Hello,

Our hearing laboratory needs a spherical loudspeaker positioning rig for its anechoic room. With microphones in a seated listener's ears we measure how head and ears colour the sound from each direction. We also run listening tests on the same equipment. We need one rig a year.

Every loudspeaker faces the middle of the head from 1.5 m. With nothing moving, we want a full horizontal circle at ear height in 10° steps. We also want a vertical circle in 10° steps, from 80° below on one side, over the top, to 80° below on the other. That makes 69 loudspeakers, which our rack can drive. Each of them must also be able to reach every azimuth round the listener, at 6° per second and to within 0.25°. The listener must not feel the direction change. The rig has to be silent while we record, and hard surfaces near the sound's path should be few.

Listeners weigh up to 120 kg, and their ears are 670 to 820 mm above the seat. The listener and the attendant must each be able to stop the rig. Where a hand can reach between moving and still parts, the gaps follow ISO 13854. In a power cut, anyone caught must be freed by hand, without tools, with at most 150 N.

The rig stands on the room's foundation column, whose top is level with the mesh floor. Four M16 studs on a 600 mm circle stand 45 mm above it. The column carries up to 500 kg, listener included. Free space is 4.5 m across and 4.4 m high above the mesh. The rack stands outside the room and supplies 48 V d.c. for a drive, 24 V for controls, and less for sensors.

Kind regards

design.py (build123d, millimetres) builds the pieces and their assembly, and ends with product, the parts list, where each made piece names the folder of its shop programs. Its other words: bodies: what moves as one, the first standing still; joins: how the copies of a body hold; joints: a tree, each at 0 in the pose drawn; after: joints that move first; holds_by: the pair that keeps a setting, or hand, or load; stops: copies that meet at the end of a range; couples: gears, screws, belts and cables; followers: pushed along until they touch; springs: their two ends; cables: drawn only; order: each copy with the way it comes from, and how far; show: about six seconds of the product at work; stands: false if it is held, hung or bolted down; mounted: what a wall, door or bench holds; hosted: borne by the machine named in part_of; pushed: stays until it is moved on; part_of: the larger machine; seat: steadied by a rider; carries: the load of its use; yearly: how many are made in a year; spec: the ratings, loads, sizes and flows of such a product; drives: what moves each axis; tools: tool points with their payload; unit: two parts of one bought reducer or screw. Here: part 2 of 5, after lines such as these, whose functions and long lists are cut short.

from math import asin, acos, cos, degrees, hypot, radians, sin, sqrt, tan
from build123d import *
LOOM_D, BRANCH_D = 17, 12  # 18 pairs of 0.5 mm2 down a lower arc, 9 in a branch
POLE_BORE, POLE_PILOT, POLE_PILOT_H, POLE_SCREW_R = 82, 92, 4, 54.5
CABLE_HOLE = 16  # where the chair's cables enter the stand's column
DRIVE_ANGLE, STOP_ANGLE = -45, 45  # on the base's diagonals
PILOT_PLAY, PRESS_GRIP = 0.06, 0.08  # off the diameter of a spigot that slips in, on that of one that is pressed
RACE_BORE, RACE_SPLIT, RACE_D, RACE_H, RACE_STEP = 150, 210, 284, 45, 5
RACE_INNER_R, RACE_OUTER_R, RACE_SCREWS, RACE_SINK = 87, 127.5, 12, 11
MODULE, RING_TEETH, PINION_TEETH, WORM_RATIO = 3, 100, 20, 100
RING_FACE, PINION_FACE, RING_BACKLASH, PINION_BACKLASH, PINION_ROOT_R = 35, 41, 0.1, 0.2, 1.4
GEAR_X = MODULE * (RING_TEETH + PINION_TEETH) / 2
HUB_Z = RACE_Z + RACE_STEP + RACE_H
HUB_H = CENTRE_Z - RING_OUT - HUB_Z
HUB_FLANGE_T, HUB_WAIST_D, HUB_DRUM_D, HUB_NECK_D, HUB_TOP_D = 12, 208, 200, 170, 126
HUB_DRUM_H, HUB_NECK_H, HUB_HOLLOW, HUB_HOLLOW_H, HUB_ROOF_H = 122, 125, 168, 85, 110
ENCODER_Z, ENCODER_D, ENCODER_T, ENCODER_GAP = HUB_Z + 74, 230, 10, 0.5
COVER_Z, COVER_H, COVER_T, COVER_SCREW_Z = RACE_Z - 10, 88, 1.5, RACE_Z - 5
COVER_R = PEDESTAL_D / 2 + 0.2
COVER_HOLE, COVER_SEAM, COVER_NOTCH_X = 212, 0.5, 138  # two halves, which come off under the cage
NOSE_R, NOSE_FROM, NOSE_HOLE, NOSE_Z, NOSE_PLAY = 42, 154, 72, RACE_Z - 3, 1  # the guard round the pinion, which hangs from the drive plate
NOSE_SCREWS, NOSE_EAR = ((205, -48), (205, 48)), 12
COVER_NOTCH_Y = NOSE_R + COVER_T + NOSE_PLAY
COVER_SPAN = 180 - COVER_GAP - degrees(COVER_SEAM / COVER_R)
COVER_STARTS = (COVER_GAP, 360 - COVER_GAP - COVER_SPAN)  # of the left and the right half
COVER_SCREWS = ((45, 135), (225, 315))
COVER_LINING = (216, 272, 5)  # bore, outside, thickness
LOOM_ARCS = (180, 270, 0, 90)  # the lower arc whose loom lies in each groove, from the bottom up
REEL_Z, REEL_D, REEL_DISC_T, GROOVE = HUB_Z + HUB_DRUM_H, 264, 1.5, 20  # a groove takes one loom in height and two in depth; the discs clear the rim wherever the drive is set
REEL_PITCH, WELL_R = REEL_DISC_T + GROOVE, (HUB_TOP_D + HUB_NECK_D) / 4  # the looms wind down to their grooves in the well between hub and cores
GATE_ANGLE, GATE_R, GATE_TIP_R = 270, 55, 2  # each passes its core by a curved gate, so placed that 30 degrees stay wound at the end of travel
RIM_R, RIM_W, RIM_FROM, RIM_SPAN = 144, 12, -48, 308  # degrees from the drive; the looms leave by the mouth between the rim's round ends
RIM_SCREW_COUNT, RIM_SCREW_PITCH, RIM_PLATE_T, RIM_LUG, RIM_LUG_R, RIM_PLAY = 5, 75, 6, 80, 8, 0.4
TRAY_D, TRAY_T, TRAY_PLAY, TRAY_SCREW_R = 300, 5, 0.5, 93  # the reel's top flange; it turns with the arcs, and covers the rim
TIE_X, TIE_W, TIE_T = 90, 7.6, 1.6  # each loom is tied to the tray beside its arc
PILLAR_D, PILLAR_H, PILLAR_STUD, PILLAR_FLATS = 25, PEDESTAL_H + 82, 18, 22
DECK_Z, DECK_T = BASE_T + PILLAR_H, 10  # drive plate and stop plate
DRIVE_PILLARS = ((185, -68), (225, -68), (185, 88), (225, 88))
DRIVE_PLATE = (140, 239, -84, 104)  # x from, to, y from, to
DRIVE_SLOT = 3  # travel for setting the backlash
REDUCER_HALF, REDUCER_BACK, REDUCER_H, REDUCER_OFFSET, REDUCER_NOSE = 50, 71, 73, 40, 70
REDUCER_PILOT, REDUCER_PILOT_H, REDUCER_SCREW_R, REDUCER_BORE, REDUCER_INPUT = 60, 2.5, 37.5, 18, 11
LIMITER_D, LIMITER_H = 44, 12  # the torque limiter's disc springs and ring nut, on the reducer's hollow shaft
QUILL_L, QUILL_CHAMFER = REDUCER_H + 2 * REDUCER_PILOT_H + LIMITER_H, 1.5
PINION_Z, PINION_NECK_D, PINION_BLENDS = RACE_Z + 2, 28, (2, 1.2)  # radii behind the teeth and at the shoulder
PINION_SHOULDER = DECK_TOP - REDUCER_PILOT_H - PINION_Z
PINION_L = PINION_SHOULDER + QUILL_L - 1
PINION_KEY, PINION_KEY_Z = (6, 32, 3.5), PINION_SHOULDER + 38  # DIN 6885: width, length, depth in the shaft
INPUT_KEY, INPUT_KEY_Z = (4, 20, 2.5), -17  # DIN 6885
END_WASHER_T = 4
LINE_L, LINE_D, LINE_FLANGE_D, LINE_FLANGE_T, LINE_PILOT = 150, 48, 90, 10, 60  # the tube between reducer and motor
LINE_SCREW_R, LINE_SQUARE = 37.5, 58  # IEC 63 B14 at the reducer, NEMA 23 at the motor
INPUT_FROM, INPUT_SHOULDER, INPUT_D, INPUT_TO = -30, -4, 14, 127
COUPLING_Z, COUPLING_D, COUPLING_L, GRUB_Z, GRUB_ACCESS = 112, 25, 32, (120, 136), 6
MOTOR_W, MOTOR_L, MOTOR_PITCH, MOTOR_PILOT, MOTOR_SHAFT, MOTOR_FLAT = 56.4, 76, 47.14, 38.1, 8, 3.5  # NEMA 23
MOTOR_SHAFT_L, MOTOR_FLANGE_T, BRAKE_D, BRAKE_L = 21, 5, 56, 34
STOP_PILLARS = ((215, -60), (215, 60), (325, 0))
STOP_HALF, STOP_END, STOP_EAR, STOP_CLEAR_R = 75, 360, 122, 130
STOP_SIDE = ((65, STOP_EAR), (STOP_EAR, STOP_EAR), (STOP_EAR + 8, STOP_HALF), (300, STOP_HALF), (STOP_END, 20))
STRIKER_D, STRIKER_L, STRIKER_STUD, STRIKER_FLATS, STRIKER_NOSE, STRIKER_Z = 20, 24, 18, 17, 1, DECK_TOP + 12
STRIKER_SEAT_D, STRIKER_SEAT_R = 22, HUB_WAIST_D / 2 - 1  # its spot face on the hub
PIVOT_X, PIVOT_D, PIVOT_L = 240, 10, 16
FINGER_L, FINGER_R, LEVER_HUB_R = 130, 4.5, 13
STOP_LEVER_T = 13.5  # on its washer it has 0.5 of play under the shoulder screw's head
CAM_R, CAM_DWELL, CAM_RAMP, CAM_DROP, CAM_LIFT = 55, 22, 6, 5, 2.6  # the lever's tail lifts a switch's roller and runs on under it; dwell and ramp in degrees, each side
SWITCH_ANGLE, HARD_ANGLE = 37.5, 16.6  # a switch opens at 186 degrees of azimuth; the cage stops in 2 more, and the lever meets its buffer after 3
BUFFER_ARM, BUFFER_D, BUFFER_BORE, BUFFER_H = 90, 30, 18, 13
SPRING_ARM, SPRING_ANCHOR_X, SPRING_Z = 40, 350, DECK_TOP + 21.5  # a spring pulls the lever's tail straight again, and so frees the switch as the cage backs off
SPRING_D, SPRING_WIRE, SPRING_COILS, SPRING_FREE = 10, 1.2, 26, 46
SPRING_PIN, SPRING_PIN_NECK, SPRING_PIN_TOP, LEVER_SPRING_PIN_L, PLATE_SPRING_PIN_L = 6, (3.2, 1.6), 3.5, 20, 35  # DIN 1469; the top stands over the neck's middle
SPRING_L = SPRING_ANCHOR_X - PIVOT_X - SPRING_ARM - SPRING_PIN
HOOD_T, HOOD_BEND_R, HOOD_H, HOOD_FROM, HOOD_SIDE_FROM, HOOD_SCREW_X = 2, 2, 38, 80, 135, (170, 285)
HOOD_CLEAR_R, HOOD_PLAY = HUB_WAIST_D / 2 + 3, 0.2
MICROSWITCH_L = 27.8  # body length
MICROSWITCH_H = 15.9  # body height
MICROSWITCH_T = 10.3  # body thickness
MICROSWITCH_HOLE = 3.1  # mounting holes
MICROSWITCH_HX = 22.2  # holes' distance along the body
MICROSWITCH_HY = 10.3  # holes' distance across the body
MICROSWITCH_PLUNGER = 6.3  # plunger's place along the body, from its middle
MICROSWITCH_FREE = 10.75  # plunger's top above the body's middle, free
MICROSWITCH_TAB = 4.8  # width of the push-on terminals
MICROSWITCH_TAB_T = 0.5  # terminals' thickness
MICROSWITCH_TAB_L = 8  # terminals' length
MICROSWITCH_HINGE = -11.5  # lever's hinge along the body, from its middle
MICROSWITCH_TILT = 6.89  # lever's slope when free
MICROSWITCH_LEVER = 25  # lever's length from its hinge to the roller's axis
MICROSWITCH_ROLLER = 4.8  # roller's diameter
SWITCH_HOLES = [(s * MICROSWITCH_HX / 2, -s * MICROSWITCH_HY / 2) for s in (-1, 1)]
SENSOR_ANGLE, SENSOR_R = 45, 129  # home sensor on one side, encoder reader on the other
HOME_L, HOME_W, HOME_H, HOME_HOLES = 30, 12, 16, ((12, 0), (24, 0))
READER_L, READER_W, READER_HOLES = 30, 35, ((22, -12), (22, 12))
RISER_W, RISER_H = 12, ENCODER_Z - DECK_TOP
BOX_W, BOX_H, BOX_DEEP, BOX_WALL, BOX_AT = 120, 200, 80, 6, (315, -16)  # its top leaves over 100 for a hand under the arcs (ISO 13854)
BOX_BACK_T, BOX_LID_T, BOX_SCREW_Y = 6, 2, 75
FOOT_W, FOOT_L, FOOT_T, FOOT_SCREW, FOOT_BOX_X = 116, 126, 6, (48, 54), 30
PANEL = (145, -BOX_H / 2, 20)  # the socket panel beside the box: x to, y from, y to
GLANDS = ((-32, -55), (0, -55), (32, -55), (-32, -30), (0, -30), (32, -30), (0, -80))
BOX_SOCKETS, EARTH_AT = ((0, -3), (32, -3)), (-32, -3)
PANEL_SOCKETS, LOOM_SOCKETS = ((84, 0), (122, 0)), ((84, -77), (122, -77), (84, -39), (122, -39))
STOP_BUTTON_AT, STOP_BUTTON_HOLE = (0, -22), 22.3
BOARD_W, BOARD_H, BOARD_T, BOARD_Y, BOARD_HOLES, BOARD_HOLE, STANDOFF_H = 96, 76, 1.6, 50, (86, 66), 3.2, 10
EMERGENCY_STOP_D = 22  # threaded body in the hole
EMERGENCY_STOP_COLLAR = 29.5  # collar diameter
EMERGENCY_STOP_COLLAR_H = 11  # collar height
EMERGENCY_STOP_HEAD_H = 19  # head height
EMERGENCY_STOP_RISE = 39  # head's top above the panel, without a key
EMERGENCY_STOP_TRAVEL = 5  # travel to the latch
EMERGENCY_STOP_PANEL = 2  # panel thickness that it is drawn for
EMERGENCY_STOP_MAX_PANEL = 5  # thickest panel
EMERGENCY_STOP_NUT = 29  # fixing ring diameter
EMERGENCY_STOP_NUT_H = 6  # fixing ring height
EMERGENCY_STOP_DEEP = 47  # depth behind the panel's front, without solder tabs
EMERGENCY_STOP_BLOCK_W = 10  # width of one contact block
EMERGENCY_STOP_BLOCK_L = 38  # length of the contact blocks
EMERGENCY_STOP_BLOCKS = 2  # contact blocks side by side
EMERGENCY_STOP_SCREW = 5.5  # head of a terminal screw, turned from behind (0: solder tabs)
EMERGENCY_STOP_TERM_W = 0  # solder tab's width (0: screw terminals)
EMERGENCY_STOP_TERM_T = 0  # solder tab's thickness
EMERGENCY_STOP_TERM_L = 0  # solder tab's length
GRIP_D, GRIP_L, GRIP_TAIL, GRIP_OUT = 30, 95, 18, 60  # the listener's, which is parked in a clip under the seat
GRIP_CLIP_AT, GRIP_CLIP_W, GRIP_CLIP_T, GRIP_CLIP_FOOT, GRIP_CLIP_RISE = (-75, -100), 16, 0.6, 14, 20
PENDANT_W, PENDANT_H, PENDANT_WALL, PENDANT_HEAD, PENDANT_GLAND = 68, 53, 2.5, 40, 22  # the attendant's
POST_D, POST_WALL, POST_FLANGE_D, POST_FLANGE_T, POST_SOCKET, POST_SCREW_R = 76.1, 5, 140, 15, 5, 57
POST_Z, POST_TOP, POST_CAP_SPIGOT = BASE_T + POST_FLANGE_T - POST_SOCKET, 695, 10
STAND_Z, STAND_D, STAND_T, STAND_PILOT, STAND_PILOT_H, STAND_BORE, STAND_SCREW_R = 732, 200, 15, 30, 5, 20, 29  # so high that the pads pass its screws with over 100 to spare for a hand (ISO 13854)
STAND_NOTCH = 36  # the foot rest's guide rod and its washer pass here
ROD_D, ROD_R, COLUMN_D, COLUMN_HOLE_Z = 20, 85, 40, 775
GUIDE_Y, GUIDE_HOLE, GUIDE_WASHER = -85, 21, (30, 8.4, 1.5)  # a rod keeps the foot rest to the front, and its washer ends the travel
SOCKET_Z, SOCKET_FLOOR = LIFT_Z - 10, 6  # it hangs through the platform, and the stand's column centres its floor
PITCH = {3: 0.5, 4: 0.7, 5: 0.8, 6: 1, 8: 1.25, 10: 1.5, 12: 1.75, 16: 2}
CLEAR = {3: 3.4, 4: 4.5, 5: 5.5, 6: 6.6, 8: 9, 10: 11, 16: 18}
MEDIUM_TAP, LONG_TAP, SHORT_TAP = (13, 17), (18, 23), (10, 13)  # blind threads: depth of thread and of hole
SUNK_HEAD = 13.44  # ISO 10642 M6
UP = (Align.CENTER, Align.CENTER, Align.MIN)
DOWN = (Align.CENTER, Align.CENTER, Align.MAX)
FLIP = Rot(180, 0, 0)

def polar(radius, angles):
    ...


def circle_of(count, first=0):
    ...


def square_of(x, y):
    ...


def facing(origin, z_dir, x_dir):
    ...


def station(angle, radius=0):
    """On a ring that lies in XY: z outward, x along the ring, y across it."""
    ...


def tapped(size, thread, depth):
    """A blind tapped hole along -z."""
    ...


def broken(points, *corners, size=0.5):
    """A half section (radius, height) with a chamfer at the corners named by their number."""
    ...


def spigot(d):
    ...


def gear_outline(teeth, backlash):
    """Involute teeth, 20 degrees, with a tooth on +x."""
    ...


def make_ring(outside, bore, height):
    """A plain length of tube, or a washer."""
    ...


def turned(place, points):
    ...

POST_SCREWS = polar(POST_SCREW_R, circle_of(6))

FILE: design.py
HUB_SECTION = broken([
    (HUB_HOLLOW / 2, -3), (spigot(RACE_SPLIT), -3), (spigot(RACE_SPLIT), 0), (RACE_D / 2, 0), (RACE_D / 2, HUB_FLANGE_T), (HUB_WAIST_D / 2, HUB_FLANGE_T),
    (HUB_WAIST_D / 2, ENCODER_Z - HUB_Z), (spigot(HUB_DRUM_D), ENCODER_Z - HUB_Z), (spigot(HUB_DRUM_D), HUB_DRUM_H), (HUB_NECK_D / 2, HUB_DRUM_H), (HUB_NECK_D / 2, HUB_NECK_H),
    (HUB_TOP_D / 2, HUB_NECK_H), (HUB_TOP_D / 2, HUB_H), (spigot(POLE_PILOT), HUB_H), (spigot(POLE_PILOT), HUB_H + POLE_PILOT_H), (POLE_BORE / 2, HUB_H + POLE_PILOT_H),
    (POLE_BORE / 2, HUB_ROOF_H), (HUB_HOLLOW / 2, HUB_HOLLOW_H)], 1, 3, 4, 8, 10, 11, 14, size=1)
STRIKER_ANGLE = STOP_ANGLE + 180  # opposite the lever when the cage is at home
TRAY_SCREWS = polar(TRAY_SCREW_R, circle_of(4))
RIM_SCREWS = polar(RIM_R, [RIM_FROM + RIM_SPAN / 2 + (k - (RIM_SCREW_COUNT - 1) / 2) * RIM_SCREW_PITCH for k in range(RIM_SCREW_COUNT)])
TIES = [Rot(0, 0, a + 90) * Pos(WELL_R, -TIE_X, 0) for a in LOOM_ARCS]  # y along the loom


def make_hub():
    with BuildPart() as hub:
        with BuildSketch(Plane.XZ):
            Polygon(*HUB_SECTION, align=None)
        revolve(axis=Axis.Z)
        with PolarLocations(RACE_OUTER_R, RACE_SCREWS):
            Hole(CLEAR[10] / 2)
        with Locations((0, 0, HUB_H)):
            with PolarLocations(POLE_SCREW_R, 4):
                add(tapped(10, *LONG_TAP), mode=Mode.SUBTRACT)
        with Locations(*[(x, y, HUB_DRUM_H) for x, y in TRAY_SCREWS]):
            add(tapped(4, *SHORT_TAP), mode=Mode.SUBTRACT)
        with Locations(Pos(0, 0, STRIKER_Z - HUB_Z) * station(STRIKER_ANGLE, STRIKER_SEAT_R)):
            Cylinder(STRIKER_SEAT_D / 2, STRIKER_L, align=UP, mode=Mode.SUBTRACT)
            Cylinder(12 / 2, HUB_WAIST_D - HUB_HOLLOW + 10, mode=Mode.SUBTRACT)
    return hub.part


def make_reel_disc():
    with BuildPart() as disc:
        with BuildSketch():
            Circle(REEL_D / 2)
            Circle((HUB_NECK_D + TRAY_PLAY) / 2, mode=Mode.SUBTRACT)
            with Locations(*TRAY_SCREWS):
                Circle(CLEAR[4] / 2, mode=Mode.SUBTRACT)
        extrude(amount=REEL_DISC_T)
    return disc.part


def make_reel_core():
    """The floor of a groove. The loom leaves the well on +x, toward +y."""
    with BuildPart() as core:
        with BuildSketch() as outline:
            Circle(HUB_DRUM_D / 2)
            with Locations((WELL_R, 0)):
                Rectangle(GROOVE, HUB_DRUM_D, align=(Align.CENTER, Align.MIN), mode=Mode.SUBTRACT)
            fillet(outline.vertices().sort_by(Axis.Y)[-1], GATE_R)
            Circle((HUB_NECK_D + TRAY_PLAY) / 2, mode=Mode.SUBTRACT)
            fillet(outline.vertices().sort_by_distance((WELL_R, GATE_R))[:2], GATE_TIP_R)
        extrude(amount=GROOVE)
        with Locations(*TRAY_SCREWS):
            Hole(CLEAR[4] / 2)
    return core.part


def make_reel_rim():
    """One of four layers. A loom that is paid out bears on it, and is led round to the mouth."""
    with BuildPart() as rim:
        with BuildSketch():
            SlotArc(CenterArc((0, 0), RIM_R, RIM_FROM, RIM_SPAN), RIM_W)
        extrude(amount=GROOVE)
        with Locations(*RIM_SCREWS):
            Hole(CLEAR[4] / 2)
    return rim.part


def make_rim_plate():
    """A ring under the rim, with a lug that sits on the reducer's upper pilot."""
    with BuildPart() as plate:
        with BuildSketch() as outline:
            Circle(RIM_R + RIM_W / 2)
            Rectangle(GEAR_X + RIM_LUG / 2, RIM_LUG, align=(Align.MIN, Align.CENTER))
            fillet(outline.vertices(), RIM_LUG_R)
            Circle(RIM_R - RIM_W / 2, mode=Mode.SUBTRACT)
        extrude(amount=RIM_PLATE_T)
        with Locations(*RIM_SCREWS):
            Hole(4 / 2)
        with Locations((GEAR_X, 0)):
            Hole((REDUCER_PILOT + RIM_PLAY) / 2)
            with Locations(*REDUCER_SCREWS):
                Hole(CLEAR[6] / 2)
    return plate.part


def make_loom_tray():
    with BuildPart() as tray:
        with BuildSketch():
            Circle(TRAY_D / 2)
            Circle((HUB_NECK_D + TRAY_PLAY) / 2, mode=Mode.SUBTRACT)
            with Locations(*[tie * Pos(side * (LOOM_D + TIE_T) / 2, 0) for tie in TIES for side in (-1, 1)]):
                SlotOverall(TIE_W + 6, TIE_T + 3, rotation=90, mode=Mode.SUBTRACT)
            with Locations(*TRAY_SCREWS):
                Circle(CLEAR[4] / 2, mode=Mode.SUBTRACT)
        extrude(amount=TRAY_T)
    return tray.part


def make_loom_tie():
    """Closed round a loom and the tray, whose underside lies on z = 0."""
    height, corner = TRAY_T + LOOM_D, LOOM_D / 2 - 0.5
    with BuildPart() as tie:
        with BuildSketch(Plane.XZ) as loop:
            with Locations((0, height / 2)):
                Rectangle(LOOM_D + 2 * TIE_T, height + 2 * TIE_T)
                Rectangle(LOOM_D, height, mode=Mode.SUBTRACT)
            fillet(loop.vertices().group_by(Axis.Y)[-2], corner)
            fillet(loop.vertices().group_by(Axis.Y)[-1], corner + TIE_T)
        extrude(amount=TIE_W / 2, both=True)
        with Locations((LOOM_D / 2, 0, TRAY_T + LOOM_D / 2)):  # the ratchet's head
            Box(TIE_W, 12, 12, align=(Align.MIN, Align.CENTER, Align.CENTER))
    return tie.part


def make_cover_band(half):
    with BuildPart() as band:
        with BuildSketch(Plane.XZ.rotated((0, 0, COVER_STARTS[half]))):
            with Locations((COVER_R, 0)):
                Rectangle(COVER_T, COVER_H, align=Align.MIN)
        revolve(axis=Axis.Z, revolution_arc=COVER_SPAN)
        with Locations(*[Pos(0, 0, COVER_SCREW_Z - COVER_Z) * station(a, COVER_R) for a in COVER_SCREWS[half]]):
            Cylinder(CLEAR[4] / 2, 4 * COVER_T, mode=Mode.SUBTRACT)
    return band.part


def make_left_cover_band():
    return make_cover_band(0)


def make_right_cover_band():
    return make_cover_band(1)


NOSE_H = DECK_Z - NOSE_Z - 2 * COVER_T


def make_cover_nose():
    with BuildPart() as nose:
        with BuildSketch():
            SlotCenterToCenter(2 * GEAR_X, 2 * (NOSE_R + COVER_T))
            SlotCenterToCenter(2 * GEAR_X, 2 * NOSE_R, mode=Mode.SUBTRACT)
            split(bisect_by=Plane.YZ.offset(NOSE_FROM))
        extrude(amount=NOSE_H)
    return nose.part


def make_nose_floor():
    with BuildPart() as floor:
        with BuildSketch():
            SlotCenterToCenter(2 * GEAR_X, 2 * (NOSE_R + COVER_T))
            split(bisect_by=Plane.YZ.offset(NOSE_FROM))
            Circle(COVER_R + COVER_T + NOSE_PLAY, mode=Mode.SUBTRACT)
        extrude(amount=COVER_T)
    return floor.part


def make_nose_top():
    x, y = NOSE_SCREWS[1]
    with BuildPart() as top:
        with BuildSketch():
            SlotCenterToCenter(2 * GEAR_X, 2 * (NOSE_R + COVER_T))
            split(bisect_by=Plane.YZ.offset(NOSE_FROM))
            with Locations((x, 0)):
                SlotCenterToCenter(2 * y, NOSE_EAR, rotation=90)
            with Locations((GEAR_X, 0)):
                Circle(NOSE_HOLE / 2, mode=Mode.SUBTRACT)
            with Locations(*NOSE_SCREWS):
                Circle(CLEAR[4] / 2, mode=Mode.SUBTRACT)
        extrude(amount=COVER_T)
    return top.part


def make_cover_lid():
    with BuildPart() as lid:
        with BuildSketch():
            Circle(COVER_R + COVER_T)
            Circle(COVER_HOLE / 2, mode=Mode.SUBTRACT)
            split(bisect_by=Plane.ZX.offset(COVER_SEAM))
            with Locations((COVER_NOTCH_X, 0)):
                Rectangle(COVER_R, COVER_NOTCH_Y, align=Align.MIN, mode=Mode.SUBTRACT)
        extrude(amount=COVER_T)
    return lid.part


def make_cover_lining():
    bore, outside, thickness = COVER_LINING
    with BuildPart() as lining:
        with BuildSketch():
            Circle(outside / 2)
            Circle(bore / 2, mode=Mode.SUBTRACT)
            split(bisect_by=Plane.ZX.offset(COVER_SEAM))
        extrude(amount=thickness)
    return lining.part


def stud_section(d, length, size, stud, nose=1):
    """A round piece with a threaded stud below it, relieved at the shoulder."""
    neck, relief = size / 2 - 0.75 * PITCH[size], 2 * PITCH[size]
    points = [(0, -stud), (size / 2, -stud), (size / 2, -relief), (neck, -relief), (neck, 0), (d / 2, 0), (d / 2, length), (0, length)]
    return broken(broken(points, 6, size=nose), 1, size=1)


PILLAR_SECTION = stud_section(PILLAR_D, PILLAR_H, 10, PILLAR_STUD)
PILLAR_FLAT_Z, PILLAR_FLAT_L = PILLAR_H - 35, 14


def make_pillar():
    with BuildPart() as pillar:
        with BuildSketch(Plane.XZ):
            Polygon(*PILLAR_SECTION, align=None)
        revolve(axis=Axis.Z)
        with Locations(*[Pos(0, 0, PILLAR_FLAT_Z) * station(a, PILLAR_FLATS / 2) for a in (0, 180)]):  # spanner flats
            Box(PILLAR_D, PILLAR_FLAT_L, PILLAR_D, align=UP, mode=Mode.SUBTRACT)
        with Locations((0, 0, PILLAR_H)):
            add(tapped(10, *LONG_TAP), mode=Mode.SUBTRACT)
    return pillar.part


# ================================================================ drive
REDUCER_SCREWS = polar(REDUCER_SCREW_R, circle_of(4, 45))
MOTOR_SCREWS, LINE_SCREWS = square_of(MOTOR_PITCH / 2, MOTOR_PITCH / 2), polar(LINE_SCREW_R, circle_of(4))
WORM_AXIS = facing((REDUCER_NOSE, REDUCER_OFFSET, REDUCER_H / 2), (1, 0, 0), (0, 0, 1))  # on the reducer's input flange, z toward the motor


def make_drive_plate():
    x0, x1, y0, y1 = DRIVE_PLATE
    with BuildPart() as plate:
        with BuildSketch():
            with Locations(((x0 + x1) / 2, (y0 + y1) / 2)):
                RectangleRounded(x1 - x0, y1 - y0, 10)
            with Locations(*DRIVE_PILLARS):
                SlotCenterToCenter(DRIVE_SLOT, CLEAR[10], mode=Mode.SUBTRACT)
        extrude(amount=DECK_T)
        with Locations(*NOSE_SCREWS):
            Hole(4 / 2)
        with Locations((GEAR_X, 0, 0)):
            Hole(REDUCER_PILOT / 2)
            with Locations(*[Pos(x, y, 0) * FLIP for x, y in REDUCER_SCREWS]):
                CounterSinkHole(CLEAR[6] / 2, SUNK_HEAD / 2, counter_sink_angle=90)
    return plate.part


def keyway(key, shaft_d):
    """The room of a parallel key in a shaft along z, on its +x side."""
    width, length, depth = key
    with BuildPart() as room:
        with BuildSketch(Plane.YZ.offset(shaft_d / 2 - depth)):
            SlotOverall(length, width, rotation=90)
        extrude(amount=width)
    return room.part


PINION_TIP = MODULE * (PINION_TEETH + 2)
PINION_SECTION = broken([(0, 0), (PINION_TIP / 2, 0), (PINION_TIP / 2, PINION_FACE), (PINION_NECK_D / 2, PINION_FACE), (PINION_NECK_D / 2, PINION_SHOULDER),
                         (spigot(REDUCER_BORE), PINION_SHOULDER), (spigot(REDUCER_BORE), PINION_L), (0, PINION_L)], 1, 6, size=1)
PINION_CORNERS = dict(zip(((PINION_NECK_D / 2, PINION_FACE), (spigot(REDUCER_BORE), PINION_SHOULDER)), PINION_BLENDS))


def make_pinion():
    with BuildPart() as pinion:
        with BuildSketch() as teeth:
            add(gear_outline(PINION_TEETH, PINION_BACKLASH))
            fillet(teeth.vertices().sort_by_distance((0, 0))[:2 * PINION_TEETH], PINION_ROOT_R)
        extrude(amount=PINION_L)
        with BuildSketch(Plane.XZ) as blank:
            Polygon(*PINION_SECTION, align=None)
            for corner, radius in PINION_CORNERS.items():
                fillet(blank.vertices().sort_by_distance(corner)[0], radius)
        revolve(axis=Axis.Z, mode=Mode.INTERSECT)
        with Locations((0, 0, PINION_KEY_Z)):
            add(keyway(PINION_KEY, REDUCER_BORE), mode=Mode.SUBTRACT)
        with Locations((0, 0, PINION_L)):
            add(tapped(6, *MEDIUM_TAP), mode=Mode.SUBTRACT)
    return pinion.part


END_WASHER_SECTION = broken([(CLEAR[6] / 2, 0), (PINION_NECK_D / 2, 0), (PINION_NECK_D / 2, END_WASHER_T), (CLEAR[6] / 2, END_WASHER_T)], 2)


def make_end_washer():
    with BuildPart() as washer:
        with BuildSketch(Plane.XZ):
            Polygon(*END_WASHER_SECTION, align=None)
        revolve(axis=Axis.Z)
    return washer.part


INPUT_SECTION = broken([(0, INPUT_FROM), (spigot(REDUCER_INPUT), INPUT_FROM), (spigot(REDUCER_INPUT), INPUT_SHOULDER), (INPUT_D / 2, INPUT_SHOULDER),
                        (INPUT_D / 2, COUPLING_Z), (spigot(MOTOR_SHAFT), COUPLING_Z), (spigot(MOTOR_SHAFT), INPUT_TO), (0, INPUT_TO)], 1, 6)
INPUT_FLAT_L = 8


def make_input_shaft():
    with BuildPart() as shaft:
        with BuildSketch(Plane.XZ):
            Polygon(*INPUT_SECTION, align=None)
        revolve(axis=Axis.Z)
        with Locations((0, 0, INPUT_KEY_Z)):
            add(keyway(INPUT_KEY, REDUCER_INPUT), mode=Mode.SUBTRACT)
        with Locations(Pos(0, 0, GRUB_Z[0]) * station(0, MOTOR_FLAT)):
            Box(MOTOR_SHAFT, INPUT_FLAT_L, MOTOR_SHAFT, align=UP, mode=Mode.SUBTRACT)
    return shaft.part


LINE_BORE, LINE_SEAT, LINE_SEAT_L = 30, MOTOR_PILOT + 0.05, 4
LINE_SECTION = broken([(LINE_BORE / 2, -2), (spigot(LINE_PILOT), -2), (spigot(LINE_PILOT), 0), (LINE_FLANGE_D / 2, 0), (LINE_FLANGE_D / 2, LINE_FLANGE_T), (LINE_D / 2, LINE_FLANGE_T),
                       (LINE_D / 2, LINE_L - LINE_FLANGE_T), (LINE_FLANGE_D / 2, LINE_L - LINE_FLANGE_T), (LINE_FLANGE_D / 2, LINE_L), (LINE_SEAT / 2, LINE_L),
                       (LINE_SEAT / 2, LINE_L - LINE_SEAT_L), (LINE_BORE / 2, LINE_L - LINE_SEAT_L)], 1, 3, 8, 9)


def make_shaft_tube():
    with BuildPart() as tube:
        with BuildSketch(Plane.XZ):
            Polygon(*LINE_SECTION, align=None)
        revolve(axis=Axis.Z)
        with BuildSketch(Plane.XY.offset(LINE_L)):  # the motor's square flange
            Circle(LINE_FLANGE_D)
            Rectangle(LINE_SQUARE, LINE_SQUARE, mode=Mode.SUBTRACT)
            with Locations(*MOTOR_SCREWS):
                Circle(5 / 2)
        extrude(amount=-LINE_FLANGE_T, mode=Mode.SUBTRACT)
        with Locations(*LINE_SCREWS):
            Cylinder(CLEAR[5] / 2, LINE_FLANGE_T, align=UP, mode=Mode.SUBTRACT)
        with Locations(*[Pos(0, 0, z) * station(0, LINE_D / 2) for z in GRUB_Z]):  # the key reaches the coupling's screws
            Cylinder(GRUB_ACCESS / 2, LINE_D / 2, mode=Mode.SUBTRACT)
    return tube.part


WORM_D, WORM_L, WHEEL_D, WHEEL_W, QUILL_D = 22, 108, 57, 18, 30


def make_reducer_housing():
    with BuildPart() as housing:
        with Locations((0, (REDUCER_BACK - REDUCER_HALF) / 2, 0)):
            Box(2 * REDUCER_HALF, REDUCER_HALF + REDUCER_BACK, REDUCER_H, align=UP)
        fillet(housing.edges().filter_by(Axis.Z), 10)
        with Locations(*[(0, y, z) for y in (-REDUCER_HALF, REDUCER_BACK) for z in (REDUCER_H / 4, REDUCER_H / 2, 3 * REDUCER_H / 4)]):  # cooling ribs
            Box(2 * REDUCER_HALF, 10, 10, mode=Mode.SUBTRACT)
        with Locations((0, 0, REDUCER_H / 2)):
            Cylinder(spigot(REDUCER_PILOT), REDUCER_H + 2 * REDUCER_PILOT_H)
            Cylinder(WHEEL_D / 2 + 3, WHEEL_W + 6, mode=Mode.SUBTRACT)
            Hole(QUILL_D / 2 + 0.05)
        with Locations(WORM_AXIS):
            Cylinder(LINE_PILOT / 2, REDUCER_NOSE - REDUCER_HALF, align=DOWN)
            Cylinder(LINE_FLANGE_D / 2, LINE_FLANGE_T, align=DOWN)
            CounterBoreHole(WORM_D / 2 + 0.05, LINE_PILOT / 2, 3, WORM_L - INPUT_SHOULDER + 0.1)
            with Locations(*LINE_SCREWS):
                Cylinder(5 / 2, LINE_FLANGE_T + 2, align=DOWN, mode=Mode.SUBTRACT)
        with Locations(Pos(), Pos(0, 0, REDUCER_H) * FLIP):  # both faces are tapped alike
            with Locations(*REDUCER_SCREWS):
                Cylinder(6 / 2, 13, align=UP, mode=Mode.SUBTRACT)
    return housing.part


def make_worm_wheel():
    """With its hollow shaft, which it drives through the torque limiter's friction cones."""
    width, _, depth = PINION_KEY
    with BuildPart() as wheel:
        with Locations((0, 0, -REDUCER_PILOT_H)):
            Cylinder(QUILL_D / 2, QUILL_L, align=UP)
            Cone(REDUCER_BORE / 2 + QUILL_CHAMFER, REDUCER_BORE / 2, QUILL_CHAMFER, align=UP, mode=Mode.SUBTRACT)
        with Locations((0, 0, REDUCER_H / 2)):
            Cylinder(WHEEL_D / 2, WHEEL_W)
            Hole(REDUCER_BORE / 2)
            Box(REDUCER_BORE + 2 * (width - depth + 0.3), width, 2 * QUILL_L, mode=Mode.SUBTRACT)
    return wheel.part


def make_torque_limiter():
    """Two disc springs and the slotted ring nut that sets them."""
    with BuildPart() as limiter:
        with BuildSketch(Plane.XZ):
            bore, rim = QUILL_D / 2, LIMITER_D / 2
            Polygon((bore, 0.5), (rim - 3, 0.5), (rim, 1.5), (rim, 3.5), (rim - 3, 4.5), (rim, 4.5), (rim, LIMITER_H - 0.5), (bore, LIMITER_H - 0.5), align=None)
        revolve(axis=Axis.Z)
        with Locations((0, 0, 4.5)):
            with PolarLocations(rim, 4):
                Box(4, 5, LIMITER_H, align=UP, mode=Mode.SUBTRACT)
    return limiter.part


def make_worm():
    width, _, depth = INPUT_KEY
    with BuildPart() as worm:
        with Locations((0, 0, INPUT_SHOULDER)):
            Cylinder(WORM_D / 2, WORM_L, align=DOWN)
            Cylinder(REDUCER_INPUT / 2, 28, align=DOWN, mode=Mode.SUBTRACT)
            Box(REDUCER_INPUT / 2 + width - depth + 0.3, width, 28, align=(Align.MIN, Align.CENTER, Align.MAX), mode=Mode.SUBTRACT)
    return worm.part


def make_coupling():
    with BuildPart() as coupling:
        Cylinder(COUPLING_D / 2, COUPLING_L, align=UP)
        Hole(MOTOR_SHAFT / 2)
        with Locations(*[Pos(0, 0, z - COUPLING_Z) * station(0) for z in GRUB_Z]):
            Cylinder(4 / 2, COUPLING_D, align=UP, mode=Mode.SUBTRACT)
    return coupling.part


def make_motor_stator():
    """The flange lies on z = 0, the shaft points to -z."""
    with BuildPart() as stator:
        with BuildSketch() as outline:
            Rectangle(MOTOR_W, MOTOR_W)
            chamfer(outline.vertices(), 2)
        extrude(amount=MOTOR_L)
        with Locations(*[(1.1 * x, 1.1 * y, MOTOR_FLANGE_T) for x, y in MOTOR_SCREWS]):
            Box(15, 15, MOTOR_L, align=UP, mode=Mode.SUBTRACT)
        Cylinder(MOTOR_PILOT / 2, 1.6, align=DOWN)
        with Locations(*MOTOR_SCREWS):
            Hole(5.1 / 2)
        Hole(MOTOR_SHAFT / 2 + 0.05)
        with Locations((0, 0, MOTOR_L / 2)):
            Cylinder(19, MOTOR_L - 24, mode=Mode.SUBTRACT)
    return stator.part


def make_motor_brake():
    with BuildPart() as brake:
        with Locations((0, 0, MOTOR_L)):
            Cylinder(BRAKE_D / 2, BRAKE_L, align=UP)
            chamfer(brake.edges().group_by(Axis.Z)[-1], 2)
            with Locations((BRAKE_D / 2, 0, 12)):  # hand release
                Box(40, 10, 3)
            Cylinder(20, 6, align=UP, mode=Mode.SUBTRACT)
            Cylinder(MOTOR_SHAFT / 2 + 0.5, 16, align=UP, mode=Mode.SUBTRACT)
    return brake.part


def make_motor_rotor():
    with BuildPart() as rotor:
        with Locations((0, 0, -MOTOR_SHAFT_L)):
            Cylinder(MOTOR_SHAFT / 2, MOTOR_SHAFT_L + MOTOR_L + 14, align=UP)
            with Locations((MOTOR_FLAT, 0, 0)):
                Box(MOTOR_SHAFT, MOTOR_SHAFT, 15, align=(Align.MIN, Align.CENTER, Align.MIN), mode=Mode.SUBTRACT)
        with Locations((0, 0, MOTOR_L / 2)):
            Cylinder(18.7, MOTOR_L - 24.2)
        with Locations((0, 0, MOTOR_L + 3)):  # brake disc
            Cylinder(19, 5)
    return rotor.part


# ================================================================ stop and sensors
FINGER_TAPER = degrees(asin((LEVER_HUB_R - FINGER_R) / FINGER_L))
PIVOT = Pos(PIVOT_X, 0, 0)
BUFFERS = [PIVOT * Rot(0, 0, -side * (HARD_ANGLE - FINGER_TAPER)) * Pos(-BUFFER_ARM, side * (LEVER_HUB_R + BUFFER_D / 2), 0) for side in (-1, 1)]
SWITCH_HINGE = Pos(MICROSWITCH_HINGE, MICROSWITCH_H / 2 + 0.25, MICROSWITCH_T / 2)
SWITCH_ROLLER = SWITCH_HINGE * Rot(0, 0, MICROSWITCH_TILT) * Pos(MICROSWITCH_LEVER, 1.2 + MICROSWITCH_ROLLER / 2, 0)
SWITCHES = [PIVOT * Rot(0, 0, side * SWITCH_ANGLE) * Pos(CAM_R - CAM_LIFT + MICROSWITCH_ROLLER / 2, 0, MICROSWITCH_T / 2) * Rot(90 - 90 * side, 0, 0) * Rot(0, 0, 90)
            * Pos(-SWITCH_ROLLER.position) for side in (-1, 1)]
HOME = Rot(0, 0, SENSOR_ANGLE) * Pos(SENSOR_R, 0, 0)
READER = Rot(0, 0, -SENSOR_ANGLE) * Pos(ENCODER_D / 2 + ENCODER_GAP, 0, 0)
BUFFER_SPOTS = [turned(place, [(0, 0)])[0] for place in BUFFERS]
SWITCH_SPOTS = [spot for place in SWITCHES for spot in turned(place, SWITCH_HOLES)]
HOME_SPOTS, READER_SPOTS = turned(HOME, HOME_HOLES), turned(READER, READER_HOLES)

HOOD_HALF = STOP_HALF + HOOD_PLAY
HOOD_SCREWS = [Pos(x, 0, DECK_T / 2) * station(a) for a in (90, 270) for x in HOOD_SCREW_X]  # on the plate's middle, z outward


def make_stop_plate():
    with BuildPart() as plate:
        with BuildSketch() as outline:
            Polygon(*[(x, -y) for x, y in STOP_SIDE], *STOP_SIDE[::-1], align=None)
            Circle(STOP_CLEAR_R, mode=Mode.SUBTRACT)
            fillet(outline.vertices(), 3)
        extrude(amount=DECK_T)
        for spots, d in ((STOP_PILLARS, CLEAR[10]), ([(PIVOT_X, 0)], 8), ([(SPRING_ANCHOR_X, 0)], SPRING_PIN), (BUFFER_SPOTS, 10), (SWITCH_SPOTS + HOME_SPOTS + READER_SPOTS, 3)):
            with Locations(*spots):
                Hole(d / 2)
        with Locations(*[place * Pos(0, 0, STOP_HALF) for place in HOOD_SCREWS]):
            add(tapped(4, *SHORT_TAP), mode=Mode.SUBTRACT)
    return plate.part


def make_stop_lever():
    """The finger points to -x, at the hub; the tail works the switches."""
    (tip_x, tip_y), (hub_x, hub_y) = polar(FINGER_R, [90 + FINGER_TAPER]) + polar(LEVER_HUB_R, [90 + FINGER_TAPER])
    crests, feet = polar(CAM_R, (-CAM_DWELL, CAM_DWELL)), polar(CAM_R - CAM_DROP, (-CAM_DWELL - CAM_RAMP, CAM_DWELL + CAM_RAMP))
    with BuildPart() as lever:
        with BuildSketch() as outline:
            Circle(LEVER_HUB_R)
            Polygon((tip_x - FINGER_L, -tip_y), (hub_x, -hub_y), (hub_x, hub_y), (tip_x - FINGER_L, tip_y), align=None)
            with Locations((-FINGER_L, 0)):
                Circle(FINGER_R)
            with BuildLine():
                Polyline(crests[0], feet[0], (0, 0), feet[1], crests[1])
                ThreePointArc(crests[1], (CAM_R, 0), crests[0])
            make_face()
            fillet(outline.vertices().filter_by_position(Axis.X, 1, LEVER_HUB_R - 1), 6)
        extrude(amount=STOP_LEVER_T)
        Hole(PIVOT_D / 2)
        with Locations((SPRING_ARM, 0)):
            Hole(SPRING_PIN / 2)
    return lever.part


def make_centring_spring():
    return make_ring(SPRING_D, SPRING_D - 2 * SPRING_WIRE, SPRING_L)


def make_spring_pin(length):
    """The neck that takes the spring's hook lies on z = 0."""
    neck_d, neck_w = SPRING_PIN_NECK
    with BuildPart() as pin:
        with Locations((0, 0, SPRING_PIN_TOP)):
            Cylinder(SPRING_PIN / 2, length, align=DOWN)
        chamfer(pin.edges().filter_by(GeomType.CIRCLE), 0.5)
        Cylinder(SPRING_PIN / 2, neck_w, mode=Mode.SUBTRACT)
        Cylinder(neck_d / 2, neck_w)
    return pin.part


HOOD_END, HOOD_END_HALF = STOP_END + 1, HOOD_HALF - HOOD_BEND_R - HOOD_T  # inner face and half width of the end's flange
HOOD_SIDE_TO = HOOD_END - HOOD_BEND_R - HOOD_T


def hood_top():
    """What stays flat: from the hub to where the three bends begin."""
    with BuildSketch() as top:
        with Locations((HOOD_FROM, 0)):
            Rectangle(HOOD_END - HOOD_BEND_R - HOOD_FROM, 2 * (HOOD_HALF - HOOD_BEND_R), align=(Align.MIN, Align.CENTER))
        Circle(HOOD_CLEAR_R, mode=Mode.SUBTRACT)
    return top.sketch


def hood_flange(start):
    """The section of a flange whose bend begins so far out; its lower edge is level with the plate's underside."""
    with BuildSketch() as section:
        with Locations((start, HOOD_H - HOOD_BEND_R)):
            Circle(HOOD_BEND_R + HOOD_T)
            Circle(HOOD_BEND_R, mode=Mode.SUBTRACT)
            Rectangle(HOOD_H, HOOD_H, align=Align.MIN, mode=Mode.INTERSECT)
        with Locations((start + HOOD_BEND_R, 0)):
            Rectangle(HOOD_T, HOOD_H - HOOD_BEND_R, align=Align.MIN)
    return section.sketch


def make_stop_hood():
    with BuildPart() as hood:
        with BuildSketch(Plane.XY.offset(HOOD_H)):
            add(hood_top())
        extrude(amount=HOOD_T)
        with BuildSketch(Plane.YZ.offset(HOOD_SIDE_FROM)):
            add(hood_flange(HOOD_HALF - HOOD_BEND_R))
            mirror(about=Plane.YZ)
        extrude(amount=HOOD_SIDE_TO - HOOD_SIDE_FROM)
        with BuildSketch(Plane.XZ):
            add(hood_flange(HOOD_END - HOOD_BEND_R))
        extrude(amount=HOOD_END_HALF, both=True)
        with Locations(*[place * Pos(0, 0, HOOD_HALF) for place in HOOD_SCREWS]):
            Cylinder(CLEAR[4] / 2, 4 * HOOD_T, mode=Mode.SUBTRACT)
    return hood.part


STRIKER_SECTION = stud_section(STRIKER_D, STRIKER_L, 12, STRIKER_STUD, STRIKER_NOSE)
STRIKER_FLAT_Z, STRIKER_FLAT_L = 9, 10


def make_striker():
    with BuildPart() as striker:
        with BuildSketch(Plane.XZ):
            Polygon(*STRIKER_SECTION, align=None)
        revolve(axis=Axis.Z)
        with Locations(*[Pos(0, 0, STRIKER_FLAT_Z) * station(a, STRIKER_FLATS / 2) for a in (90, 270)]):  # spanner flats
            Box(STRIKER_D, STRIKER_FLAT_L, STRIKER_D, align=UP, mode=Mode.SUBTRACT)
    return striker.part


def make_buffer():
    return make_ring(BUFFER_D, BUFFER_BORE, BUFFER_H)


BUFFER_POST_SECTION = broken([(CLEAR[10] / 2, 0), (BUFFER_BORE / 2, 0), (BUFFER_BORE / 2, BUFFER_H), (CLEAR[10] / 2, BUFFER_H)], 2)


def make_buffer_post():
    with BuildPart() as post:
        with BuildSketch(Plane.XZ):
            Polygon(*BUFFER_POST_SECTION, align=None)
        revolve(axis=Axis.Z)
    return post.part


def make_reader_riser():
    with BuildPart() as riser:
        Box(RISER_W, READER_W, RISER_H, align=UP)
        with Locations(*[(0, y) for _, y in READER_HOLES]):
            Hole(CLEAR[3] / 2)
    return riser.part


def make_sensor(length, width, height, holes):
    """A block that senses at x = 0."""
    with BuildPart() as sensor:
        Box(length, width, height, align=(Align.MIN, Align.CENTER, Align.MIN))
        fillet(sensor.edges().filter_by(Axis.Z), 1.5)
        with Locations(*holes):
            Hole(CLEAR[3] / 2)
    return sensor.part


def make_microswitch_body():
    mid = MICROSWITCH_T / 2
    with BuildPart() as body:
        with Locations((0, 0, mid)):
            Box(MICROSWITCH_L, MICROSWITCH_H, MICROSWITCH_T)
        fillet(body.edges().filter_by(Axis.Z), 1)
        with Locations(*[(MICROSWITCH_HINGE, MICROSWITCH_H / 2 + 0.2, z) for z in (1.2, MICROSWITCH_T - 1.2)]):
            Box(3, 2, 2.4)  # ears that hold the lever's pin
        with Locations(SWITCH_HINGE):
            Cylinder(0.8, MICROSWITCH_T - 2, mode=Mode.SUBTRACT)
        with Locations(*[(s * MICROSWITCH_HX / 2, -s * MICROSWITCH_HY / 2, mid) for s in (-1, 1)]):
            Cylinder(MICROSWITCH_HOLE / 2, MICROSWITCH_T, mode=Mode.SUBTRACT)
        with Locations((0, 0, MICROSWITCH_T)):
            Box(14, 8, 0.5, mode=Mode.SUBTRACT)  # the sunk field for the ratings
        with Locations(Location((MICROSWITCH_PLUNGER, MICROSWITCH_H / 2, mid), (90, 0, 0))):
            Cylinder(2, 12, mode=Mode.SUBTRACT)
        with Locations((-9, -MICROSWITCH_H / 2 - MICROSWITCH_TAB_L / 2 + 0.5, mid)):
            Box(MICROSWITCH_TAB_T, MICROSWITCH_TAB_L + 1, MICROSWITCH_TAB)  # common
        with Locations(*[(MICROSWITCH_L / 2 + MICROSWITCH_TAB_L / 2 - 0.5, y, mid) for y in (4.5, -1.5)]):
            Box(MICROSWITCH_TAB_L + 1, MICROSWITCH_TAB_T, MICROSWITCH_TAB)  # normally closed, normally open
        with Locations(Location((-9, -MICROSWITCH_H / 2 - MICROSWITCH_TAB_L + 3, mid), (0, 90, 0))):
            Cylinder(0.8, 3, mode=Mode.SUBTRACT)
        with Locations(Location((MICROSWITCH_L / 2 + MICROSWITCH_TAB_L - 3, 1.5, mid), (90, 0, 0))):
            Cylinder(0.8, 9, mode=Mode.SUBTRACT)
    return body.part


def make_microswitch_lever():
    with BuildPart() as lever:
        with Locations(SWITCH_HINGE):
            Cylinder(0.7, MICROSWITCH_T - 2.2)  # the pin that it swings on
        with Locations(SWITCH_HINGE * Rot(0, 0, MICROSWITCH_TILT)):
            with Locations((MICROSWITCH_LEVER / 2, 0.65, 0)):
                Box(MICROSWITCH_LEVER, 0.5, 4.4)
            with Locations(*[(MICROSWITCH_LEVER, 0.4 + MICROSWITCH_ROLLER / 4 + 0.5, z) for z in (-1.95, 1.95)]):
                Box(3, MICROSWITCH_ROLLER / 2 + 1, 0.5)  # cheeks
        with Locations(SWITCH_ROLLER):
            Cylinder(MICROSWITCH_ROLLER / 2, 3.2)  # the roller, which turns on its rivet
            Cylinder(0.8, 5)
        with Locations(Location((MICROSWITCH_PLUNGER, MICROSWITCH_FREE + 0.1, MICROSWITCH_T / 2), (90, 0, 0))):
            Cylinder(1.5, 4, align=UP)  # the plunger, which goes down with the lever
    return lever.part


# ================================================================ junction box
BOX_SCREWS = square_of((BOX_W - BOX_WALL) / 2, BOX_SCREW_Y)
BOARD_SPOTS = square_of(BOARD_HOLES[0] / 2, BOARD_HOLES[1] / 2)
STANDOFFS = [(x, y + BOARD_Y) for x, y in BOARD_SPOTS]
FOOT_BOX_SCREWS = ((-FOOT_BOX_X, 0), (FOOT_BOX_X, 0))


def make_box_foot():
    with BuildPart() as foot:
        with BuildSketch():
            RectangleRounded(FOOT_W, FOOT_L, 8)
        extrude(amount=FOOT_T)
        with Locations(*[Pos(x, y, FOOT_T) for x, y in square_of(*FOOT_SCREW)], *[Pos(x, y, 0) * FLIP for x, y in FOOT_BOX_SCREWS]):
            CounterSinkHole(CLEAR[6] / 2, SUNK_HEAD / 2, counter_sink_angle=90)
    return foot.part


def make_box_body():
    with BuildPart() as body:
        with BuildSketch():
            Rectangle(BOX_W, BOX_H)
            Rectangle(BOX_W - 2 * BOX_WALL, BOX_H - 2 * BOX_WALL, mode=Mode.SUBTRACT)
        extrude(amount=BOX_DEEP)
        with Locations(*[place for x, y in BOX_SCREWS for place in (Pos(x, y, BOX_DEEP), Pos(x, y, 0) * FLIP)]):
            add(tapped(3, *SHORT_TAP), mode=Mode.SUBTRACT)
        with Locations(*[Pos(x, -BOX_H / 2, BOX_DEEP / 2) * Rot(90, 0, 0) for x, _ in FOOT_BOX_SCREWS]):
            Cylinder(6 / 2, 4 * BOX_WALL, mode=Mode.SUBTRACT)
    return body.part


def make_box_back():
    x1, y0, y1 = PANEL
    with BuildPart() as back:
        with BuildSketch() as outline:
            Rectangle(BOX_W, BOX_H)
            with Locations((0, y0)):
                Rectangle(x1, y1 - y0, align=Align.MIN)
            fillet(outline.vertices().group_by(Axis.X)[-1], 8)
        extrude(amount=BOX_BACK_T)
        for spots, d in ((BOX_SCREWS, CLEAR[3]), (STANDOFFS, 3), ([EARTH_AT], 5), (GLANDS, 12), (BOX_SOCKETS + PANEL_SOCKETS, 16), (LOOM_SOCKETS, 25)):
            with Locations(*spots):
                Hole(d / 2)
    return back.part


def make_box_lid():
    with BuildPart() as lid:
        with BuildSketch():
            Rectangle(BOX_W + 2, BOX_H - 2)
            with Locations(STOP_BUTTON_AT):
                Circle(STOP_BUTTON_HOLE / 2, mode=Mode.SUBTRACT)
            with Locations(*BOX_SCREWS):
                Circle(CLEAR[3] / 2, mode=Mode.SUBTRACT)
        extrude(amount=BOX_LID_T)
    return lid.part


def make_stop_board():
    with BuildPart() as board:
        with BuildSketch():
            Rectangle(BOARD_W, BOARD_H)
            with Locations(*BOARD_SPOTS):
                Circle(BOARD_HOLE / 2, mode=Mode.SUBTRACT)
        extrude(amount=BOARD_T)
    return board.part


def make_fitting(thread, thread_l, flats, nose_d, nose_l, bore=0):
    """A gland, socket or button that screws into a panel: the thread points to -z."""
    with BuildPart() as fitting:
        with BuildSketch():
            RegularPolygon(flats / 2, 6, major_radius=False)
        extrude(amount=3.5)
        Cylinder(nose_d / 2, nose_l, align=UP)
        chamfer(fitting.edges().group_by(Axis.Z)[-1], 1)
        Cylinder(thread / 2, thread_l, align=DOWN)
        if bore:
            Hole(bore / 2)
    return fitting.part


LOOM_SOCKET_L, LOOM_PLUG_L, SOCKET_TAIL, GLAND_L = 16, 55, 12, 22


def make_loom_plug():
    tail = LOOM_D / 2 + 2.5
    with BuildPart() as plug:
        with BuildSketch(Plane.XZ):
            Polygon((12, 0), (16, 0), (16, 20), (13, 22), (13, 42), (tail, 45), (tail, LOOM_PLUG_L), (0, LOOM_PLUG_L), (0, 10), (12, 10), align=None)
        revolve(axis=Axis.Z)
        with Locations((0, 0, LOOM_PLUG_L)):  # the saddle that clamps the loom
            Box(32, 10, 8, align=DOWN)
    return plug.part


def stop_collar():
    """On the panel's face; the head's stem slides in it."""
    with BuildPart() as collar:
        Cylinder(EMERGENCY_STOP_COLLAR / 2, EMERGENCY_STOP_COLLAR_H, align=UP)
        fillet(collar.edges().group_by(Axis.Z)[-1], 1.2)
        with Locations((0, 0, EMERGENCY_STOP_COLLAR_H)):
            Cylinder(0.41 * EMERGENCY_STOP_D + 0.15, 2 * EMERGENCY_STOP_TRAVEL + 2, mode=Mode.SUBTRACT)
    return collar.part


def make_emergency_stop_body():
    with BuildPart() as body:
        add(stop_collar())
        Cylinder(EMERGENCY_STOP_D / 2, EMERGENCY_STOP_MAX_PANEL + EMERGENCY_STOP_NUT_H + 2, align=DOWN)
    return body.part


def make_emergency_stop_head(d):
    with BuildPart() as head:
        with Locations((0, 0, EMERGENCY_STOP_RISE - EMERGENCY_STOP_HEAD_H / 2)):
            Cylinder(d / 2, EMERGENCY_STOP_HEAD_H)
        fillet(head.edges().group_by(Axis.Z)[-1], 0.5 * EMERGENCY_STOP_HEAD_H)
        fillet(head.edges().group_by(Axis.Z)[0], 1.5)
        with Locations((0, 0, EMERGENCY_STOP_COLLAR_H - 0.8)):
            Cylinder(0.41 * EMERGENCY_STOP_D, EMERGENCY_STOP_RISE - EMERGENCY_STOP_COLLAR_H - 2, align=UP)
        with BuildSketch(Plane.XY.offset(EMERGENCY_STOP_RISE)):  # arrows that show the way to turn
            for a in circle_of(3):
                SlotArc(CenterArc((0, 0), 0.19 * d, a, 60), 0.035 * d)
                with Locations(Pos(*polar(0.19 * d, [a])[0]) * Rot(0, 0, a + 30)):
                    RegularPolygon(0.07 * d, 3)
        extrude(amount=-0.7, mode=Mode.SUBTRACT)
    return head.part


def make_listener_stop():
    """The grip, with the button's collar on z = 0 and the lead's sleeve at its tail."""
    with BuildPart() as grip:
        Cylinder(GRIP_D / 2, GRIP_L, align=DOWN)
        fillet(grip.edges().group_by(Axis.Z)[0], 6)
        with Locations((0, 0, -GRIP_L)):
            Cone(4, 6, GRIP_TAIL, align=DOWN)
        add(stop_collar())
    return grip.part


def make_grip_clip():
    """Its foot lies on z = 0, and the grip along y."""
    with BuildPart() as clip:
        with BuildSketch(Plane.XZ):
            for wall, mode in ((GRIP_CLIP_T, Mode.ADD), (0, Mode.SUBTRACT)):
                with Locations((0, GRIP_CLIP_RISE)):
                    Circle(GRIP_D / 2 + wall, mode=mode)
                    Rectangle(GRIP_CLIP_FOOT + 2 * wall, GRIP_CLIP_RISE - GRIP_CLIP_T + wall, align=(Align.CENTER, Align.MAX), mode=mode)
            with Locations((0, GRIP_CLIP_RISE + GRIP_D / 3)):  # its mouth
                Rectangle(2 * GRIP_D, GRIP_D, align=(Align.CENTER, Align.MIN), mode=Mode.SUBTRACT)
        extrude(amount=GRIP_CLIP_W / 2, both=True)
        Hole(CLEAR[4] / 2)
    return clip.part


def make_pendant():
    """The box, with the button's collar on z = 0 and the lead's gland toward -x."""
    with BuildPart() as box:
        with BuildSketch():
            RectangleRounded(PENDANT_W, PENDANT_W, 5)
        extrude(amount=-PENDANT_H)
        fillet(box.edges().group_by(Axis.Z)[-1], 2)
        with Locations((0, 0, -PENDANT_H / 2)):
            Box(PENDANT_W - 4 * PENDANT_WALL, PENDANT_W - 4 * PENDANT_WALL, PENDANT_H - 2 * PENDANT_WALL, mode=Mode.SUBTRACT)
        with GridLocations(PENDANT_W - 13, PENDANT_W - 13, 2, 2):  # sunk lid screws
            Cylinder(3, 3, mode=Mode.SUBTRACT)
        with Locations(Pos(0, 0, -0.75 * PENDANT_H) * station(180, PENDANT_W / 2)):
            Cylinder(10, PENDANT_GLAND, align=UP)
        add(stop_collar())
    return box.part


def make_emergency_stop_nut():
    with BuildPart() as nut:
        with Locations((0, 0, -EMERGENCY_STOP_PANEL - EMERGENCY_STOP_NUT_H / 2)):
            Cylinder(EMERGENCY_STOP_NUT / 2, EMERGENCY_STOP_NUT_H)
            with PolarLocations(EMERGENCY_STOP_NUT / 2, 12):
                Cylinder(0.05 * EMERGENCY_STOP_NUT, EMERGENCY_STOP_NUT_H, mode=Mode.SUBTRACT)
            Cylinder(EMERGENCY_STOP_D / 2, EMERGENCY_STOP_NUT_H, mode=Mode.SUBTRACT)
    return nut.part


def make_emergency_stop_contacts():
    top = -EMERGENCY_STOP_MAX_PANEL - EMERGENCY_STOP_NUT_H - 2
    with BuildPart() as contacts:
        with Locations((0, 0, top - 3)):
            Box(EMERGENCY_STOP_COLLAR, EMERGENCY_STOP_COLLAR, 6)  # coupling on the body's end
        fillet(contacts.edges().filter_by(Axis.Z), 2)
        with Locations((0, 0, (top - 6 - EMERGENCY_STOP_DEEP) / 2)):
            with GridLocations(EMERGENCY_STOP_BLOCK_W, 0, EMERGENCY_STOP_BLOCKS, 1):
                Box(EMERGENCY_STOP_BLOCK_W - 0.3, EMERGENCY_STOP_BLOCK_L, EMERGENCY_STOP_DEEP + top - 6)
        if EMERGENCY_STOP_SCREW:
            with GridLocations(EMERGENCY_STOP_BLOCK_W, EMERGENCY_STOP_BLOCK_L, EMERGENCY_STOP_BLOCKS, 2):
                with Locations((0, 0, 8 - EMERGENCY_STOP_DEEP)):
                    Box(4.5, 12, 4.5, mode=Mode.SUBTRACT)  # the wire goes in at the block's end
            with GridLocations(EMERGENCY_STOP_BLOCK_W, EMERGENCY_STOP_BLOCK_L - 10, EMERGENCY_STOP_BLOCKS, 2):
                with Locations((0, 0, -EMERGENCY_STOP_DEEP)):
                    Cylinder(EMERGENCY_STOP_SCREW / 2 + 0.5, 6, mode=Mode.SUBTRACT)
                with Locations((0, 0, 2.2 - EMERGENCY_STOP_DEEP)):
                    Cylinder(EMERGENCY_STOP_SCREW / 2, 2.4)  # terminal screw, sunk
                with Locations((0, 0, 1 - EMERGENCY_STOP_DEEP)):
                    Box(EMERGENCY_STOP_SCREW, 1, 1.6, mode=Mode.SUBTRACT)
        else:
            with Locations((0, 0, -EMERGENCY_STOP_DEEP - EMERGENCY_STOP_TERM_L / 2)):
                with GridLocations(EMERGENCY_STOP_BLOCK_W, EMERGENCY_STOP_BLOCK_L - 1.6 * EMERGENCY_STOP_TERM_W, EMERGENCY_STOP_BLOCKS, 2):
                    Box(EMERGENCY_STOP_TERM_W, EMERGENCY_STOP_TERM_T, EMERGENCY_STOP_TERM_L)
    return contacts.part


def make_standoff():
    with BuildPart() as standoff:
        with BuildSketch():
            RegularPolygon(5.5 / 2, 6, major_radius=False)
        extrude(amount=STANDOFF_H)
        Cylinder(3 / 2, 6, align=DOWN)
        with Locations((0, 0, STANDOFF_H)):
            Hole(3 / 2, 7)
    return standoff.part


# ================================================================ post and platform
POST_BORE = POST_D - 2 * POST_WALL
POST_FLANGE_SECTION = broken([(POST_BORE / 2, 0), (POST_FLANGE_D / 2, 0), (POST_FLANGE_D / 2, POST_FLANGE_T), (POST_D / 2 + 0.2, POST_FLANGE_T),
                              (POST_D / 2 + 0.2, POST_FLANGE_T - POST_SOCKET), (POST_BORE / 2, POST_FLANGE_T - POST_SOCKET)], 1, 2, 3)
POST_CAP_H = STAND_Z - POST_TOP
POST_CAP_SECTION = broken([(STAND_BORE / 2, -POST_CAP_SPIGOT), (POST_BORE / 2 - 0.25, -POST_CAP_SPIGOT), (POST_BORE / 2 - 0.25, 0), (POST_D / 2, 0), (POST_D / 2, POST_CAP_H),
                           (spigot(STAND_PILOT), POST_CAP_H), (spigot(STAND_PILOT), POST_CAP_H + STAND_PILOT_H), (STAND_BORE / 2, POST_CAP_H + STAND_PILOT_H)], 1, 4, 6)
STAND_SCREWS, STAND_RODS = polar(STAND_SCREW_R, circle_of(4)), polar(ROD_R, circle_of(4, 45))


def make_post_flange():
    with BuildPart() as flange:
        with BuildSketch(Plane.XZ):
            Polygon(*POST_FLANGE_SECTION, align=None)
        revolve(axis=Axis.Z)
        with Locations(*POST_SCREWS):
            Hole(CLEAR[10] / 2)
    return flange.part


def make_post_tube():
    return make_ring(POST_D, POST_BORE, POST_TOP - POST_Z)


def make_cable_bush():
    with BuildPart() as bush:
        Cylinder(CABLE_HOLE / 2 + 0.25, 6, align=DOWN)
        Cylinder(CABLE_HOLE / 2 + 2, 1.5, align=UP)
        Hole(CABLE_HOLE / 2 - 1.5)
    return bush.part


def make_post_cap():
    with BuildPart() as cap:
        with BuildSketch(Plane.XZ):
            Polygon(*POST_CAP_SECTION, align=None)
        revolve(axis=Axis.Z)
        with Locations(*[(x, y, POST_CAP_H) for x, y in STAND_SCREWS]):
            add(tapped(8, *LONG_TAP), mode=Mode.SUBTRACT)
    return cap.part


STAND_SECTION = broken([(STAND_PILOT / 2, 0), (STAND_D / 2, 0), (STAND_D / 2, STAND_T), (STAND_PILOT / 2, STAND_T)], 0, 1, 2, 3)


def make_stand_foot():
    with BuildPart() as foot:
        with BuildSketch(Plane.XZ):
            Polygon(*STAND_SECTION, align=None)
        revolve(axis=Axis.Z)
        with BuildSketch():  # the notch, open toward the listener's feet
            with Locations((0, GUIDE_Y - STAND_D / 2)):
                SlotCenterToCenter(STAND_D, STAND_NOTCH, rotation=90)
        extrude(amount=STAND_T, mode=Mode.SUBTRACT)
        with Locations(*STAND_SCREWS, *STAND_RODS):
            Hole(CLEAR[8] / 2)
    return foot.part


COLUMN_L = SOCKET_Z - 0.5 - STAND_Z - STAND_T  # the four rods carry the platform
COLUMN_HOLE = Pos(0, 0, COLUMN_HOLE_Z - STAND_Z - STAND_T) * station(180, COLUMN_D / 2)  # the chair's cables go in here
COLUMN_SECTION = broken([(STAND_BORE / 2, -STAND_PILOT_H), ((STAND_PILOT + PRESS_GRIP) / 2, -STAND_PILOT_H), ((STAND_PILOT + PRESS_GRIP) / 2, 0), (COLUMN_D / 2, 0), (COLUMN_D / 2, COLUMN_L),
                         (spigot(STAND_PILOT), COLUMN_L), (spigot(STAND_PILOT), COLUMN_L + STAND_PILOT_H), (STAND_BORE / 2, COLUMN_L + STAND_PILOT_H)], 1, 6)


def make_stand_column():
    with BuildPart() as column:
        with BuildSketch(Plane.XZ):
            Polygon(*COLUMN_SECTION, align=None)
        revolve(axis=Axis.Z)
        with Locations(COLUMN_HOLE):
            Cylinder(CABLE_HOLE / 2, COLUMN_D, mode=Mode.SUBTRACT)
    return column.part


def rod_section(d, length):
    return broken([(0, 0), (d / 2, 0), (d / 2, length), (0, length)], 1, 2)
